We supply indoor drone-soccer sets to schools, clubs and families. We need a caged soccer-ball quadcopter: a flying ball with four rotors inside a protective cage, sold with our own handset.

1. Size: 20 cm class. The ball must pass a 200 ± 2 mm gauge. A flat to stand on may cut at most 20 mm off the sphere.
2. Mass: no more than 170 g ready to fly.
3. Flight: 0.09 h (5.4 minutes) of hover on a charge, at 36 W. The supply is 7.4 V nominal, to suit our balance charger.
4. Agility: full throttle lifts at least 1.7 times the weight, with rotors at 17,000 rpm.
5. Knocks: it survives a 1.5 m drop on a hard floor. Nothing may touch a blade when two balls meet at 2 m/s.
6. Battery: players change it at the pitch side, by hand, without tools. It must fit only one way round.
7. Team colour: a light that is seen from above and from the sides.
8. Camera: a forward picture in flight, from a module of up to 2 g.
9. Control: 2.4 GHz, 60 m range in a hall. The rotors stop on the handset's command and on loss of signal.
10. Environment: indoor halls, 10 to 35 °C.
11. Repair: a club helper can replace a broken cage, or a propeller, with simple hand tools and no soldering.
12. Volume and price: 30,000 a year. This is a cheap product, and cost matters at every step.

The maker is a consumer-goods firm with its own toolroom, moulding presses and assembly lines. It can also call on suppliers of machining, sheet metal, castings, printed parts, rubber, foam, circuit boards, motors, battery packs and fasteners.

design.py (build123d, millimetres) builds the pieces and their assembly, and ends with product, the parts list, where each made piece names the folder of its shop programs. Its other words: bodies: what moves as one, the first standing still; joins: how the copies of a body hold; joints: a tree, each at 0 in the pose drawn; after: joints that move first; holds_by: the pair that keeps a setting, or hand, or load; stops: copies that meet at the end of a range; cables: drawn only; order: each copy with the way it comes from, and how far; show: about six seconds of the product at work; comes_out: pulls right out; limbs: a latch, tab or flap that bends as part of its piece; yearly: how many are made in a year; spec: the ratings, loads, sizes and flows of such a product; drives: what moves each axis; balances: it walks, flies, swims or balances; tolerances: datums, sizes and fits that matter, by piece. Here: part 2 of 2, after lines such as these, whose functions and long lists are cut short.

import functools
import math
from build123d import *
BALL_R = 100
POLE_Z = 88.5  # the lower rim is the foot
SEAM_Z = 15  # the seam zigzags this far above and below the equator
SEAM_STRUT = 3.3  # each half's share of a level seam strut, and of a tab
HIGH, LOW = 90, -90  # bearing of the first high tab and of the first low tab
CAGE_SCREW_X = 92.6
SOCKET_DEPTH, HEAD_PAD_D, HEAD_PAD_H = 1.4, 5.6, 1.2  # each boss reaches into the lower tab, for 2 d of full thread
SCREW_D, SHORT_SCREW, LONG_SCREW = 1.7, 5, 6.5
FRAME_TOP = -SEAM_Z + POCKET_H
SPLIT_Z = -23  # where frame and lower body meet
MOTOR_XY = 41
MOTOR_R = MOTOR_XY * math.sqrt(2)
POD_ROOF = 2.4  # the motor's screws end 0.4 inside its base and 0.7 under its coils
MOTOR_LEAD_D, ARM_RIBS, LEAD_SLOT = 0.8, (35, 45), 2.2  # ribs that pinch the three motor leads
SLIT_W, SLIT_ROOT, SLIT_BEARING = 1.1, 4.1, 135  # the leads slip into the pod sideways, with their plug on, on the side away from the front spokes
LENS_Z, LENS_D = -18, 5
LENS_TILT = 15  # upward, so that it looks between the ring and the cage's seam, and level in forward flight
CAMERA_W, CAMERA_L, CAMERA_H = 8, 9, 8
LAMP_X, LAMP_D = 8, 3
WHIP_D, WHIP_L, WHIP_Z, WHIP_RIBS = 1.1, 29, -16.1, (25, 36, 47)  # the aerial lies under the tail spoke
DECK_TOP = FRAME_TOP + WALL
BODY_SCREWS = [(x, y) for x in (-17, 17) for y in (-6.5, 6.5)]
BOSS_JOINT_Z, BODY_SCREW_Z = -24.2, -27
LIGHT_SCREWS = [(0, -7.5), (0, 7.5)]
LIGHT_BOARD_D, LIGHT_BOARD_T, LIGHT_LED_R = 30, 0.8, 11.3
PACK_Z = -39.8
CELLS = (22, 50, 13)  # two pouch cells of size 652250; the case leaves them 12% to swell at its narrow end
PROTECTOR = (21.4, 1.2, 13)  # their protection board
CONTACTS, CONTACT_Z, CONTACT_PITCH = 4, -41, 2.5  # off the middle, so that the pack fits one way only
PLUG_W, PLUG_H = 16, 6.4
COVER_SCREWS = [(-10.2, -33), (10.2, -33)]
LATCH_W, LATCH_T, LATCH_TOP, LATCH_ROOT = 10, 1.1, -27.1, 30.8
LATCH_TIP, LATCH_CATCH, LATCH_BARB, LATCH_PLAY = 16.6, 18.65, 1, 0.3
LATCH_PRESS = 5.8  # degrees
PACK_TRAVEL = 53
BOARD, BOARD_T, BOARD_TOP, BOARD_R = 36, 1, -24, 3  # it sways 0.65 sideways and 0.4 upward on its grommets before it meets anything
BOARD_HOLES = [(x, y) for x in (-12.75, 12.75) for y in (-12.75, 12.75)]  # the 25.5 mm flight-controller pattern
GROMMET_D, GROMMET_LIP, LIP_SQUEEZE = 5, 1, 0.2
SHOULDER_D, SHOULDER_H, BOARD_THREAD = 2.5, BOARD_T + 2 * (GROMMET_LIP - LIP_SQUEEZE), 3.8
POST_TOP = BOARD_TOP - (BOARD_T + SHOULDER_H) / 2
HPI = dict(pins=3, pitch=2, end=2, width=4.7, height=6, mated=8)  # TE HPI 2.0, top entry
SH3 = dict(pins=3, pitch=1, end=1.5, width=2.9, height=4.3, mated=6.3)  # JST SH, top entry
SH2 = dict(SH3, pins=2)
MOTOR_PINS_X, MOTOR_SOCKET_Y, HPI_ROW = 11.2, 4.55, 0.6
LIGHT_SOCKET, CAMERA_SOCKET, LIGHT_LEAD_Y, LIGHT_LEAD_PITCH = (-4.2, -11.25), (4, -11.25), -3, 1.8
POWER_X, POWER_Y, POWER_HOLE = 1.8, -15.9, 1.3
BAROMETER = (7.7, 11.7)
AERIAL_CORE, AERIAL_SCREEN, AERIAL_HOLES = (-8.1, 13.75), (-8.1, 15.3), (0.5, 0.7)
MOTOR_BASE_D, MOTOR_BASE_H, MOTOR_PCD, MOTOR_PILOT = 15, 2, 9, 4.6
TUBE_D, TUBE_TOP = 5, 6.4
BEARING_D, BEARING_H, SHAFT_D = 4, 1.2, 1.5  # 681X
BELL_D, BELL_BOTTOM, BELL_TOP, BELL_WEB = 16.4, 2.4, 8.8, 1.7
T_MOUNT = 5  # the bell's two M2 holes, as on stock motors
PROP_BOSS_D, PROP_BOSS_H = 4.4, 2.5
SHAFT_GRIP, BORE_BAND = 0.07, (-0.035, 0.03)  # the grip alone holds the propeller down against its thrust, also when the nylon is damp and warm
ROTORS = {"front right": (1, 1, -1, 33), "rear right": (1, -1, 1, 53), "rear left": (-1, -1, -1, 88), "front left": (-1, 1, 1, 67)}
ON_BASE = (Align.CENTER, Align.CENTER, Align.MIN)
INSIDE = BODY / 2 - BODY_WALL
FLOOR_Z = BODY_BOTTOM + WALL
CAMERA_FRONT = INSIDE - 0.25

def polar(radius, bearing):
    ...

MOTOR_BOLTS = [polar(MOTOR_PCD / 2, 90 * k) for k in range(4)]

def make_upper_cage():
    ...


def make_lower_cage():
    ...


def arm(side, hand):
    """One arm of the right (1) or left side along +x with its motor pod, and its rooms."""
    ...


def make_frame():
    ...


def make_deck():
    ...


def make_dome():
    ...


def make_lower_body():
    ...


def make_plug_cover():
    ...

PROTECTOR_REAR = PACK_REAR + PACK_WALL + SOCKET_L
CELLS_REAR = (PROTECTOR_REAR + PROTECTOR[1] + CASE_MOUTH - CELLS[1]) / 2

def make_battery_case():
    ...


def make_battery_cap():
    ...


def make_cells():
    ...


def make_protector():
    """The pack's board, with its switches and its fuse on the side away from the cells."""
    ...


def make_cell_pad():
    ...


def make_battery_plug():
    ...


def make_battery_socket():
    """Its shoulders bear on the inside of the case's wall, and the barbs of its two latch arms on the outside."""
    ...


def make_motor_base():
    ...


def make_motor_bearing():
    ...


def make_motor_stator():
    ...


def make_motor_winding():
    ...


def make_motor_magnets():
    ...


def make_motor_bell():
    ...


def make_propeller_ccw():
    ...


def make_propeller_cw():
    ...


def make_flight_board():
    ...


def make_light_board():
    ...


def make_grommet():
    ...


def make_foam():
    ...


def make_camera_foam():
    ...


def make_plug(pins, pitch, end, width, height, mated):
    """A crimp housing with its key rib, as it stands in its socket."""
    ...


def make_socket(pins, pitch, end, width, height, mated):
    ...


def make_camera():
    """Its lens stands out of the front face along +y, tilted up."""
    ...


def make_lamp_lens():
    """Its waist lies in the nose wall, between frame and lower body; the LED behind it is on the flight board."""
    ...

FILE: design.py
def make_aerial():
    """The sleeved end of a coaxial lead, bare of its screen for a quarter wave at 2.4 GHz."""
    with BuildPart() as aerial:
        with BuildSketch(Plane.XZ.offset(INSIDE + 0.8)):
            with Locations((0, WHIP_Z)):
                Circle(WHIP_D / 2)
        extrude(amount=WHIP_L)
    return aerial.part


def make_screw(d, length, head_d, head_h, tip):
    """A cross-recessed pan head screw; the shank points to -z."""
    with BuildPart() as screw:
        with BuildSketch(Plane.XZ) as side:
            Polygon((0, -length), (max(d / 2 - 0.55 * tip, 0.15), -length), (d / 2, tip - length), (d / 2, 0), (head_d / 2, 0), (head_d / 2, head_h), (0, head_h), align=None)
            fillet(side.vertices().sort_by_distance((head_d / 2, head_h))[0], 0.45 * head_h)
        revolve(axis=Axis.Z)
        with BuildSketch(Plane.XY.offset(head_h)):
            with PolarLocations(0, 2, 0, 180):
                Rectangle(0.55 * head_d, 0.14 * head_d)
        extrude(amount=-0.6 * head_h, mode=Mode.SUBTRACT)
    return screw.part


def make_board_screw():
    """Its shoulder seats on the post, so that its wide head squeezes the grommet by a set amount."""
    with BuildPart() as screw:
        with Locations((0, 0, SHOULDER_H)):
            add(make_screw(SCREW_D, SHOULDER_H + BOARD_THREAD, GROMMET_D, 1.2, 1.3))
        Cylinder(SHOULDER_D / 2, SHOULDER_H, align=ON_BASE)
    return screw.part


def at(x=0, y=0, z=0, turn=0, flip=False):
    """A place in the product, with z from the centre of the ball."""
    return Location((x, y, POLE_Z + z)) * Rot(0, 0, turn) * Rot(180 * flip, 0, 0)


def spot(x, y, z):
    return [round(x, 2), round(y, 2), round(POLE_Z + z, 2)]


MOTORS = [at(x * MOTOR_XY, y * MOTOR_XY, FRAME_TOP, math.degrees(math.atan2(y, x)) - (x + 1) * SLIT_BEARING) for x, y, _, _ in ROTORS.values()]
BELLS = [at(x * MOTOR_XY, y * MOTOR_XY, FRAME_TOP, bearing) for x, y, _, bearing in ROTORS.values()]
HUBS = [place * Pos(0, 0, BELL_TOP) for place in BELLS]
# The keyed sockets of the clockwise motors are turned end for end, which crosses two of their three phases
MOTOR_SOCKETS = [at(x * (MOTOR_PINS_X - hand * HPI_ROW), y * MOTOR_SOCKET_Y, BOARD_TOP, 90 * x * hand) for x, y, hand, _ in ROTORS.values()]
CAGE_SCREWS = [(*polar(CAGE_SCREW_X, start + 72 * k), seam - SEAM_STRUT - HEAD_PAD_H) for start, seam in ((LOW, -SEAM_Z), (HIGH, SEAM_Z)) for k in range(5)]

if __name__ == "__main__":
    base, bearing, stator, winding = make_motor_base(), make_motor_bearing(), make_motor_stator(), make_motor_winding()
    bell, magnets, clockwise, anticlockwise = make_motor_bell(), make_motor_magnets(), make_propeller_cw(), make_propeller_ccw()
    grommet, lens, motor_socket, motor_plug = make_grommet(), make_lamp_lens(), make_socket(**HPI), make_plug(**HPI)
    short_screw, long_screw = (make_screw(SCREW_D, length, 3.2, 1.4, 1.3) for length in (SHORT_SCREW, LONG_SCREW))
    board_screw, motor_screw, cell_pad = make_board_screw(), make_screw(2, 4, 4, 1.6, 0.25), make_cell_pad()
    assembly = Compound(children=[
        at() * make_frame(),  # Frame-1
        at() * make_upper_cage(),  # Upper cage-1
        at(flip=True) * make_lower_cage(),  # Lower cage-1
        at() * make_lower_body(),  # Lower body-1
        at() * make_deck(),  # Deck-1
        at(z=DECK_TOP) * make_dome(),  # Dome-1
        at() * make_plug_cover(),  # Plug cover-1
        at() * make_battery_plug(),  # Battery plug-1
        at() * make_battery_case(),  # Battery case-1
        at() * make_battery_cap(),  # Battery cap-1
        at() * make_cells(),  # Battery cells-1
        at() * make_protector(),  # Protection board-1
        at() * make_battery_socket(),  # Battery socket-1
        *[at(0, y, PACK_Z) * Rot(turn, 0, 0) * cell_pad for y, turn in ((CELLS_REAR, 90), (CELLS_REAR + CELLS[1], -90))],  # Cell pad
        at(z=BOARD_TOP - BOARD_T) * make_flight_board(),  # Flight board-1
        at(z=DECK_TOP) * make_light_board(),  # Light board-1
        at(*BAROMETER, BOARD_TOP) * make_foam(),  # Barometer foam-1
        at(0, CAMERA_FRONT, LENS_Z) * make_camera(),  # Camera-1
        at(0, CAMERA_FRONT - CAMERA_L / 2, LENS_Z + CAMERA_H / 2) * make_camera_foam(),  # Camera foam-1
        at() * make_aerial(),  # Aerial-1
        at(*LIGHT_SOCKET, BOARD_TOP) * make_socket(**SH3),  # Light socket-1
        at(*LIGHT_SOCKET, BOARD_TOP) * make_plug(**SH3),  # Light plug-1
        at(*CAMERA_SOCKET, BOARD_TOP) * make_socket(**SH2),  # Camera socket-1
        at(*CAMERA_SOCKET, BOARD_TOP) * make_plug(**SH2),  # Camera plug-1
        *[place * motor_socket for place in MOTOR_SOCKETS],  # Motor socket
        *[place * motor_plug for place in MOTOR_SOCKETS],  # Motor plug
        *[at(side * LAMP_X, 0, SPLIT_Z) * lens for side in (-1, 1)],  # Lamp lens
        *[at(x, y, BOARD_TOP - BOARD_T) * grommet for x, y in BOARD_HOLES],  # Grommet
        *[place * base for place in MOTORS],  # Motor base
        *[place * Pos(0, 0, z) * bearing for place in MOTORS for z in (0, TUBE_TOP - BEARING_H)],  # Motor bearing
        *[place * stator for place in MOTORS],  # Motor stator
        *[place * winding for place in MOTORS],  # Motor winding
        *[place * bell for place in BELLS],  # Motor bell
        *[place * magnets for place in BELLS],  # Motor magnets
        *[place * clockwise for place in HUBS[0::2]],  # Propeller CW
        *[place * anticlockwise for place in HUBS[1::2]],  # Propeller CCW
        *[place * Pos(x, y, -POD_ROOF) * Rot(180, 0, 0) * motor_screw for place in MOTORS for x, y in MOTOR_BOLTS],  # Motor screw
        *[at(*place, flip=True) * long_screw for place in CAGE_SCREWS],  # Long screw
        *[at(x, y, DECK_TOP + LIGHT_BOARD_T) * short_screw for x, y in LIGHT_SCREWS],  # Short screw
        *[at(x, y, FLOOR_Z) * short_screw for x, y in COVER_SCREWS],  # Short screw
        *[at(x, y, POST_TOP) * board_screw for x, y in BOARD_HOLES],  # Board screw
        *[at(x, y, BODY_SCREW_Z, flip=True) * long_screw for x, y in BODY_SCREWS],  # Long screw
    ])


def copies(name, first, last=None):
    return [f"{name}-{n}" for n in range(first, (last or first) + 1)]


def cable(d, colour, points, body="airframe"):
    return {"d": d, "finish": f"{colour} plastic", "through": [[body, spot(*point), list(way)] for point, way in points]}


def motor_lead(x, y, hand, k):
    """Down through the pod's slit, along the arm, in at the body's corner and down into its plug.
    Every motor has lead k on pin 2 - k of its plug: that is phases A, B, C on the anticlockwise ones, and C, B, A on the clockwise ones."""
    def turned(along, across):
        return (x * along + x * y * across) / math.sqrt(2), (y * along - across) / math.sqrt(2)

    def arm(along, across, z):
        return *turned(MOTOR_R + along, across), z

    inward, top, side = (-x, -y, 0), BOARD_TOP + HPI["mated"], k * MOTOR_LEAD_D
    pin = k * x * y * hand
    pin_x, pin_y = MOTOR_PINS_X, MOTOR_SOCKET_Y + pin * HPI["pitch"]
    slit, (out_x, out_y) = polar(SLIT_ROOT + 1.4 + side, SLIT_BEARING), polar(2.2, 90 + 25 * pin)
    return cable(MOTOR_LEAD_D, "black", [
        (arm(*slit, FRAME_TOP), DOWN), (arm(*slit, -16.9), DOWN), (arm(-5 - 0.7 * k, 1.7 + 0.6 * k, -19.6), (*turned(-0.6, -0.7), -0.3)),
        (arm(-9.5, side, -19.6), inward), (arm(-31, side, -16.5), inward),
        ((x * (pin_x + out_x), y * (pin_y + out_y), top + 2.2), (-x * out_x, -y * out_y, 0)), ((x * pin_x, y * pin_y, top), DOWN)])


def signal_lead(colour, socket, k, end):
    x, y, top = socket[0] + k * SH3["pitch"], socket[1], BOARD_TOP + SH3["mated"]
    return cable(0.6, colour, [((x, y, top), UP), ((x, y + 2, top + 2), FORWARD), *end])


def light_lead(colour, k):
    """Its loop lies flat over the board: the plug goes in while the deck is held 40 mm above its place."""
    near, far, radius = LIGHT_SOCKET[0] + k * SH3["pitch"], LIGHT_SOCKET[0] + k * LIGHT_LEAD_PITCH, 5 - 0.7 * k
    loop = [(tuple(Vector(*polar(radius, bearing), z) + (0, y)), (*polar(1, bearing - 90), 0)) for bearing, y, z in ((180, 2.5, -21.8), (90, 2.5, -21.8), (0, 2.5, -21.8), (-70, 0, -20.5))]
    return signal_lead(colour, LIGHT_SOCKET, k, [((near, -6.2, -19), (0, 0.4, -1)), *loop, *[((far, LIGHT_LEAD_Y, z), UP) for z in (-16, FRAME_TOP, DECK_TOP)]])


def aerial_lead():
    """From its two solder holes along the left side of the board, clear of the motor leads, to the notch in the tail wall."""
    return cable(0.8, "grey", [((*AERIAL_CORE, BOARD_TOP), UP), ((-7.4, 10.5, -20.5), AFT), ((-7.4, -10.5, -20.5), AFT), ((-4.5, -14.5, -18.3), (1, -0.3, 0.4)),
                               ((0, 1 - INSIDE, WHIP_Z), AFT), ((0, -INSIDE - 0.8, WHIP_Z), AFT)])


UP, DOWN, FORWARD, AFT = (0, 0, 1), (0, 0, -1), (0, 1, 0), (0, -1, 0)
MOTOR = "brushless outrunner motor 1303, 4500 KV, 7.4 V, 5 A, sensorless, shaft 1.5, T-mount"  # 5 A in a burst; 2.6 A for a whole flight, in the rotor's wash
PROPELLERS = ["Propeller CW-1", "Propeller CCW-1", "Propeller CW-2", "Propeller CCW-2"]
MOTOR_PARTS = [[f"Motor {part}-{n}" for part in ("base", "stator", "winding", "bell", "magnets")] + copies("Motor bearing", 2 * n - 1, 2 * n) for n in range(1, 5)]
TAPPED = dict(male=False, d=2, pitch=0.4)
PACK = "lithium polymer battery pack 2S, 7.4 V, 0.55 Ah, 40C, with protection board, fuse, thermistor and balance tap"

product = {
    "name": "Caged soccer-ball quadcopter drone",
    "yearly": 30000,
    "pieces": {
        "Upper cage": {"folder": "upper_cage", "material": "PP", "finish": "white plastic"},  # impact copolymer
        "Lower cage": {"folder": "lower_cage", "material": "PP", "finish": "white plastic"},  # impact copolymer
        "Frame": {"folder": "frame", "material": "PA6", "finish": "#38383a plastic"},
        "Deck": {"folder": "deck", "material": "ABS", "finish": "#58585a plastic"},
        "Dome": {"folder": "dome", "material": "PC", "finish": "#20f0ff plastic"},
        "Lower body": {"folder": "lower_body", "material": "ABS", "finish": "#303032 plastic"},
        "Plug cover": {"folder": "plug_cover", "material": "ABS", "finish": "#303032 plastic"},
        "Battery case": {"folder": "battery_case", "material": "PC-ABS V0", "finish": "#303032 plastic"},
        "Battery cap": {"folder": "battery_cap", "material": "PC-ABS V0", "finish": "#58585a plastic"},
        "Propeller CW": {"folder": "propeller_cw", "material": "PA6", "finish": "white plastic"},
        "Propeller CCW": {"folder": "propeller_ccw", "material": "PA6", "finish": "white plastic"},
        "Flight board": {"folder": "flight_board", "material": "FR4", "finish": "green"},
        "Light board": {"folder": "light_board", "material": "FR4", "finish": "white"},
        "Barometer foam": {"folder": "barometer_foam", "material": "foam", "finish": "black foam"},
        "Camera foam": {"folder": "camera_foam", "material": "foam", "finish": "black foam"},
        "Cell pad": {"folder": "cell_pad", "material": "foam", "finish": "black foam"},
        "Motor base": {"bought": MOTOR, "material": "aluminium 7075", "finish": "black anodised", "grams": 0.9,
                       "threads": [{**TAPPED, "from": [x, y, 0], "to": [x, y, MOTOR_BASE_H]} for x, y in MOTOR_BOLTS]},
        "Motor bearing": {"bought": MOTOR, "material": "bearing steel", "finish": "steel", "grams": 0.08},
        "Motor stator": {"bought": MOTOR, "material": "silicon steel", "finish": "blackened steel", "grams": 1.3},
        "Motor winding": {"bought": MOTOR, "material": "copper", "finish": "copper", "grams": 0.9},
        "Motor bell": {"bought": MOTOR, "material": "aluminium and steel", "finish": "aluminium", "grams": 1.6,
                       "threads": [{**TAPPED, "from": [x, 0, BELL_TOP], "to": [x, 0, BELL_TOP - BELL_WEB]} for x in (-T_MOUNT / 2, T_MOUNT / 2)]},
        "Motor magnets": {"bought": MOTOR, "material": "neodymium magnet", "finish": "nickel", "grams": 0.9},
        "Battery cells": {"bought": PACK, "material": "foil pouch, lithium polymer", "finish": "silver foil", "grams": 29},
        "Protection board": {"bought": PACK, "material": "FR4", "finish": "green", "grams": 1},
        "Battery plug": {"bought": "blade battery connector plug, 4 way, 2.5 mm pitch, 20 A", "material": "nylon and brass", "finish": "black plastic", "grams": 1},
        "Battery socket": {"bought": "blade battery connector socket, 4 way, 2.5 mm pitch, 20 A, snap-in", "material": "nylon and phosphor bronze", "finish": "black plastic", "grams": 0.8},
        "Camera": {"bought": f"Wi-Fi camera module 720p, 5 to 12 V, 0.8 W, lens tilted up {LENS_TILT} degrees", "material": "plastic and glass", "finish": "black plastic", "grams": 2},
        "Lamp lens": {"bought": "LED panel lens 3 mm, domed, for a 1.2 mm wall", "material": "PC", "finish": "clear", "grams": 0.03},
        "Aerial": {"bought": "2.4 GHz quarter-wave whip antenna, sleeved, on a 0.81 mm coaxial lead", "material": "copper and FEP", "finish": "black plastic", "grams": 0.12},
        "Motor socket": {"bought": "TE HPI 2.0 mm socket 440054-3, 3 way, 3 A", "material": "nylon", "finish": "white plastic", "grams": 0.18},
        "Motor plug": {"bought": "TE HPI 2.0 mm plug 440129-3, 3 way, 3 A", "material": "nylon", "finish": "white plastic", "grams": 0.15},
        "Light socket": {"bought": "JST SH socket BM03B-SRSS, 3 way", "material": "nylon", "finish": "white plastic", "grams": 0.08},
        "Light plug": {"bought": "JST SH plug SHR-03V, 3 way", "material": "nylon", "finish": "white plastic", "grams": 0.05},
        "Camera socket": {"bought": "JST SH socket BM02B-SRSS, 2 way", "material": "nylon", "finish": "white plastic", "grams": 0.07},
        "Camera plug": {"bought": "JST SH plug SHR-02V, 2 way", "material": "nylon", "finish": "white plastic", "grams": 0.04},
        "Grommet": {"bought": "silicone isolator grommet for a 3.5 mm hole, 1 mm board", "material": "silicone", "finish": "blue rubber", "grams": 0.04},
        "Board screw": {"bought": "thread-forming shoulder screw for isolators, 1.7x3.8, shoulder 2.5x2.6, cross recess", "material": "steel", "finish": "nickel", "grams": 0.3,
                        "threads": [{"male": True, "d": SCREW_D, "pitch": -0.7, "from": [0, 0, 0], "to": [0, 0, -BOARD_THREAD]}]},
        "Short screw": {"bought": f"TAPPING {SCREW_D}x{SHORT_SCREW}"},
        "Long screw": {"bought": f"TAPPING {SCREW_D}x{LONG_SCREW}"},
        "Motor screw": {"bought": "ISO7045 M2x4"},  # with thread locker, tightened to 0.05 N m: 15 MPa under its head
    },
    # The propellers are conditioned to room moisture before they are gauged and fitted; the bore is tight on the shaft over its whole band
    "tolerances": {name: {"features": [{"at": [0, 0, PROP_BOSS_H / 2], "d": SHAFT_D - SHAFT_GRIP, "size": list(BORE_BAND)}]} for name in ("Propeller CW", "Propeller CCW")},
    "bodies": {
        "airframe": ["Frame-1"],
        **{f"{name} rotor": [f"Motor bell-{n}", f"Motor magnets-{n}", PROPELLERS[n - 1]] for n, name in enumerate(ROTORS, 1)},
        "battery": ["Battery case-1", "Battery cap-1", "Battery cells-1", "Protection board-1", "Battery socket-1", *copies("Cell pad", 1, 2)],
    },
    "joins": [
        ["Dome-1", "Deck-1", "snap"],
        ["Barometer foam-1", "Flight board-1", "glue"],  # at its edges, clear of the sensor's port
        ["Battery cap-1", "Battery case-1", "weld"],
        ["Battery socket-1", "Battery case-1", "snap"],
        ["Battery socket-1", "Protection board-1", "solder"],
        *[[pad, "Battery cells-1", "glue"] for pad in copies("Cell pad", 1, 2)],  # double-sided foam tape
        ["Cell pad-1", "Protection board-1", "glue"],
        ["Camera foam-1", "Camera-1", "glue"],
        ["Aerial-1", "Frame-1", "glue"],  # a dab of silicone in each of its three seats
        *[[propeller, f"Motor bell-{n}", "press"] for n, propeller in enumerate(PROPELLERS, 1)],
        *[[part, "Flight board-1", "solder"] for part in [*copies("Motor socket", 1, 4), "Light socket-1", "Camera socket-1"]],
        *[[f"{kind} plug-{n}", f"{kind} socket-{n}", "press"] for kind, count in (("Motor", 4), ("Light", 1), ("Camera", 1)) for n in range(1, count + 1)],
    ],
    "joints": [
        *[{"name": f"{name} rotor", "type": "hinge", "on": "airframe", "moves": f"{name} rotor", "at": spot(x * MOTOR_XY, y * MOTOR_XY, FRAME_TOP), "axis": [0, 0, hand]}
          for name, (x, y, hand, _) in ROTORS.items()],
        {"name": "battery", "type": "slide", "on": "airframe", "moves": "battery", "at": spot(0, 0, PACK_Z), "axis": [0, 1, 0], "range": [0, PACK_TRAVEL],
         "comes_out": True, "after": {"latch": LATCH_PRESS}, "holds_by": ["Battery cap-1", "Lower body-1"]},
    ],
    "limbs": [{"name": "latch", "of": "Battery cap-1", "box": [[-LATCH_W, LATCH_TIP - 1, LATCH_TOP - LATCH_T - 0.3], [LATCH_W, LATCH_ROOT - 0.1, LATCH_TOP + 4]],
               "at": spot(0, LATCH_ROOT - 0.1, LATCH_TOP - LATCH_T / 2), "axis": [1, 0, 0], "range": [0, LATCH_PRESS]}],
    "stops": [{"joint": "battery", "at": 0, "between": ["Battery cap-1", "Lower body-1"]}],
    # 2.1 mN m an ampere. These steep blades hover at 12,000 rpm on 3.9 mN m (2 A); at the controllers' ceiling of 5.7 V (4 A) they reach 17,000 rpm and lift twice the weight.
    "drives": [{"joint": f"{name} rotor", "by": [f"Motor stator-{n}", f"Motor bell-{n}"], "rated": 0.005, "peak": 0.008, "speed": 102000} for n, name in enumerate(ROTORS, 1)],
    "balances": True,
    # Rails: VBAT, 7.4 V from the pack through the blade connector and two 20 AWG leads, 5 A in hover and 16 A at most; pulling the pack isolates it.
    #   The pack's four contacts are plus, the tap between its cells, its thermistor and minus. The middle two are open in the aircraft, and serve
    #   the balance charger, which has the same blade plug and is left out like the handset.
    #   3.3 V, 50 mA, from the flight board's regulator: processor with its radio, motor controllers, motion sensor and barometer. 5 V, 0.25 A, from the light board's step-down converter.
    # Motors 1 to 4: sensorless controllers U4 to U7 with one firmware, each with six MOSFETs of 5 A or more and a line of its own that brings the throttle and takes back the speed;
    #   each cuts its motor when it stalls. Sockets J1 to J4 (3 A lasting; a pin carries 1.7 A in hover and 3.3 A in a burst), three 26 AWG leads each; J1 and J3 cross phases A and C.
    #   One line holds all four in reset on the handset's stop or on loss of signal, and once the rotors have stopped, and with each new pack, until the handset's start command. The board sheds about 2.5 W in hover to air that the rotors draw through the vents and the arms.
    # Dome lights: J5 (VBAT, data, ground). Camera: J6 (VBAT, switched return), on only while the rotors turn and cool it. Both lie behind fuse F1, 1 A.
    # Nose lamps and tail lights: on the flight board. Aerial: J8, by a coaxial lead to the whip under the tail spoke.
    "cables": [
        *[motor_lead(x, y, hand, k) for x, y, hand, _ in ROTORS.values() for k in (-1, 0, 1)],
        *[cable(1.5, colour, [((side * 1.5 * CONTACT_PITCH, -33.5, CONTACT_Z + PLUG_H / 2), UP), ((x, -33.5, -32.6), UP), ((x, -28.8, -28.9), FORWARD), ((x, POWER_Y - 4.7, -28.9), FORWARD),
                              ((x, POWER_Y, BOARD_TOP - BOARD_T + 0.8), UP)]) for colour, side, x in (("red", 1, POWER_X), ("black", -1, -POWER_X))],
        *[cable(d, colour, [((x, PROTECTOR_REAR + PROTECTOR[1], PACK_Z + z), FORWARD), ((x, CELLS_REAR, PACK_Z + z), FORWARD)], "battery")  # the cells' tabs and their thermistor
          for colour, d, x, z in (("red", 1.5, 9.3, 3.2), ("black", 1.5, 9.3, -3.2), ("blue", 1.5, -9.3, 3.2), ("white", 0.6, -9.3, -3.2))],
        aerial_lead(),
        *[light_lead(colour, k) for colour, k in (("red", -1), ("yellow", 0), ("black", 1))],
        *[signal_lead(colour, CAMERA_SOCKET, k, [((CAMERA_SOCKET[0] + 2.5 + k, 0, LENS_Z), FORWARD), ((3 + k, CAMERA_FRONT - CAMERA_L - 2, LENS_Z), FORWARD), ((3 + k, CAMERA_FRONT - CAMERA_L, LENS_Z), FORWARD)])
          for colour, k in (("red", -0.5), ("black", 0.5))],
    ],
    "order": [
        {"put": ["Lower cage-1"]},
        {"group": "aircraft", "steps": [
            {"put": ["Lower body-1"]},
            {"group": "electronics", "steps": [
                {"put": ["Flight board-1"]},
                {"put": [*copies("Motor socket", 1, 4), "Light socket-1", "Camera socket-1"], "from": UP, "travel": 10},
                {"put": copies("Grommet", 1, 4), "from": UP, "travel": 10}]},
            # The battery plug's leads and the aerial's are soldered to the board on the bench. Board and plug go in together, the leads into the open notch
            {"put": ["@electronics", "Battery plug-1"], "from": UP, "travel": 25},
            {"put": copies("Board screw", 1, 4), "from": UP, "travel": 15},
            {"put": ["Plug cover-1"], "from": UP, "travel": 20},
            {"put": copies("Short screw", 3, 4), "from": UP, "travel": 15},
            {"put": ["Barometer foam-1", *copies("Lamp lens", 1, 2)], "from": UP, "travel": 15},
            {"group": "drive frame", "steps": [
                {"put": ["Frame-1"]},
                *[{"put": parts, "from": UP, "travel": 15} for parts in MOTOR_PARTS],
                {"put": copies("Motor screw", 1, 16), "from": DOWN, "travel": 20}]},
            {"put": ["@drive frame"], "from": UP, "travel": 25},
            {"put": ["Aerial-1"], "path": [[0, WHIP_L + 2, 0], [0, 0, 15]]},
            {"put": ["Camera-1"], "from": UP, "travel": 15},
            {"put": ["Camera foam-1"], "from": UP, "travel": 10},
            {"put": [*copies("Motor plug", 1, 4), "Camera plug-1", "Light plug-1"], "from": UP, "travel": 15},  # each comes on its lead, with its motor, the camera or the top
            {"group": "top", "steps": [
                {"put": ["Deck-1"]},
                {"put": ["Light board-1"], "from": UP, "travel": 10},
                {"put": copies("Short screw", 1, 2), "from": UP, "travel": 12},
                {"put": ["Dome-1"], "from": UP, "travel": 15}]},
            {"put": ["@top"], "from": UP, "travel": 30},
            {"put": copies("Long screw", 11, 14), "from": DOWN, "travel": 30},
            {"put": PROPELLERS, "from": UP, "travel": 15}]},  # a pin through the pod backs each shaft, so that the press spares its bearings
        {"put": ["@aircraft"], "from": UP, "travel": 80},
        {"put": ["Upper cage-1"], "from": UP, "travel": 50},
        {"put": copies("Long screw", 1, 10), "from": DOWN, "travel": 70},
        {"group": "pack", "steps": [
            {"put": ["Battery case-1"]},
            # Cells, board and socket are soldered together outside the case, and pushed home until the socket snaps
            {"group": "wired cells", "steps": [
                {"put": ["Battery cells-1"]},
                {"put": ["Cell pad-2"], "from": FORWARD, "travel": 10},
                *[{"put": [part], "from": AFT, "travel": 10} for part in ("Cell pad-1", "Protection board-1", "Battery socket-1")]]},
            {"put": ["@wired cells"], "from": FORWARD, "travel": 65},
            {"put": ["Battery cap-1"], "from": FORWARD, "travel": 20}]},
        {"put": ["@pack"], "from": FORWARD, "travel": 130},
    ],
    "show": [
        {"light": True, "seconds": 0.6},
        {"move": {f"{name} rotor": 360 for name in ROTORS}, "seconds": 1.4},
        {"move": {f"{name} rotor": 3600 for name in ROTORS}, "seconds": 4, "steady": True},
    ],
    "spec": {"size": [2 * BALL_R, 2 * BALL_R, 2 * POLE_Z], "grams": 149, "volts": 7.4, "watts": 36, "run_hours": 0.09, "drop_mm": 1500, "rpm": 17000},
}
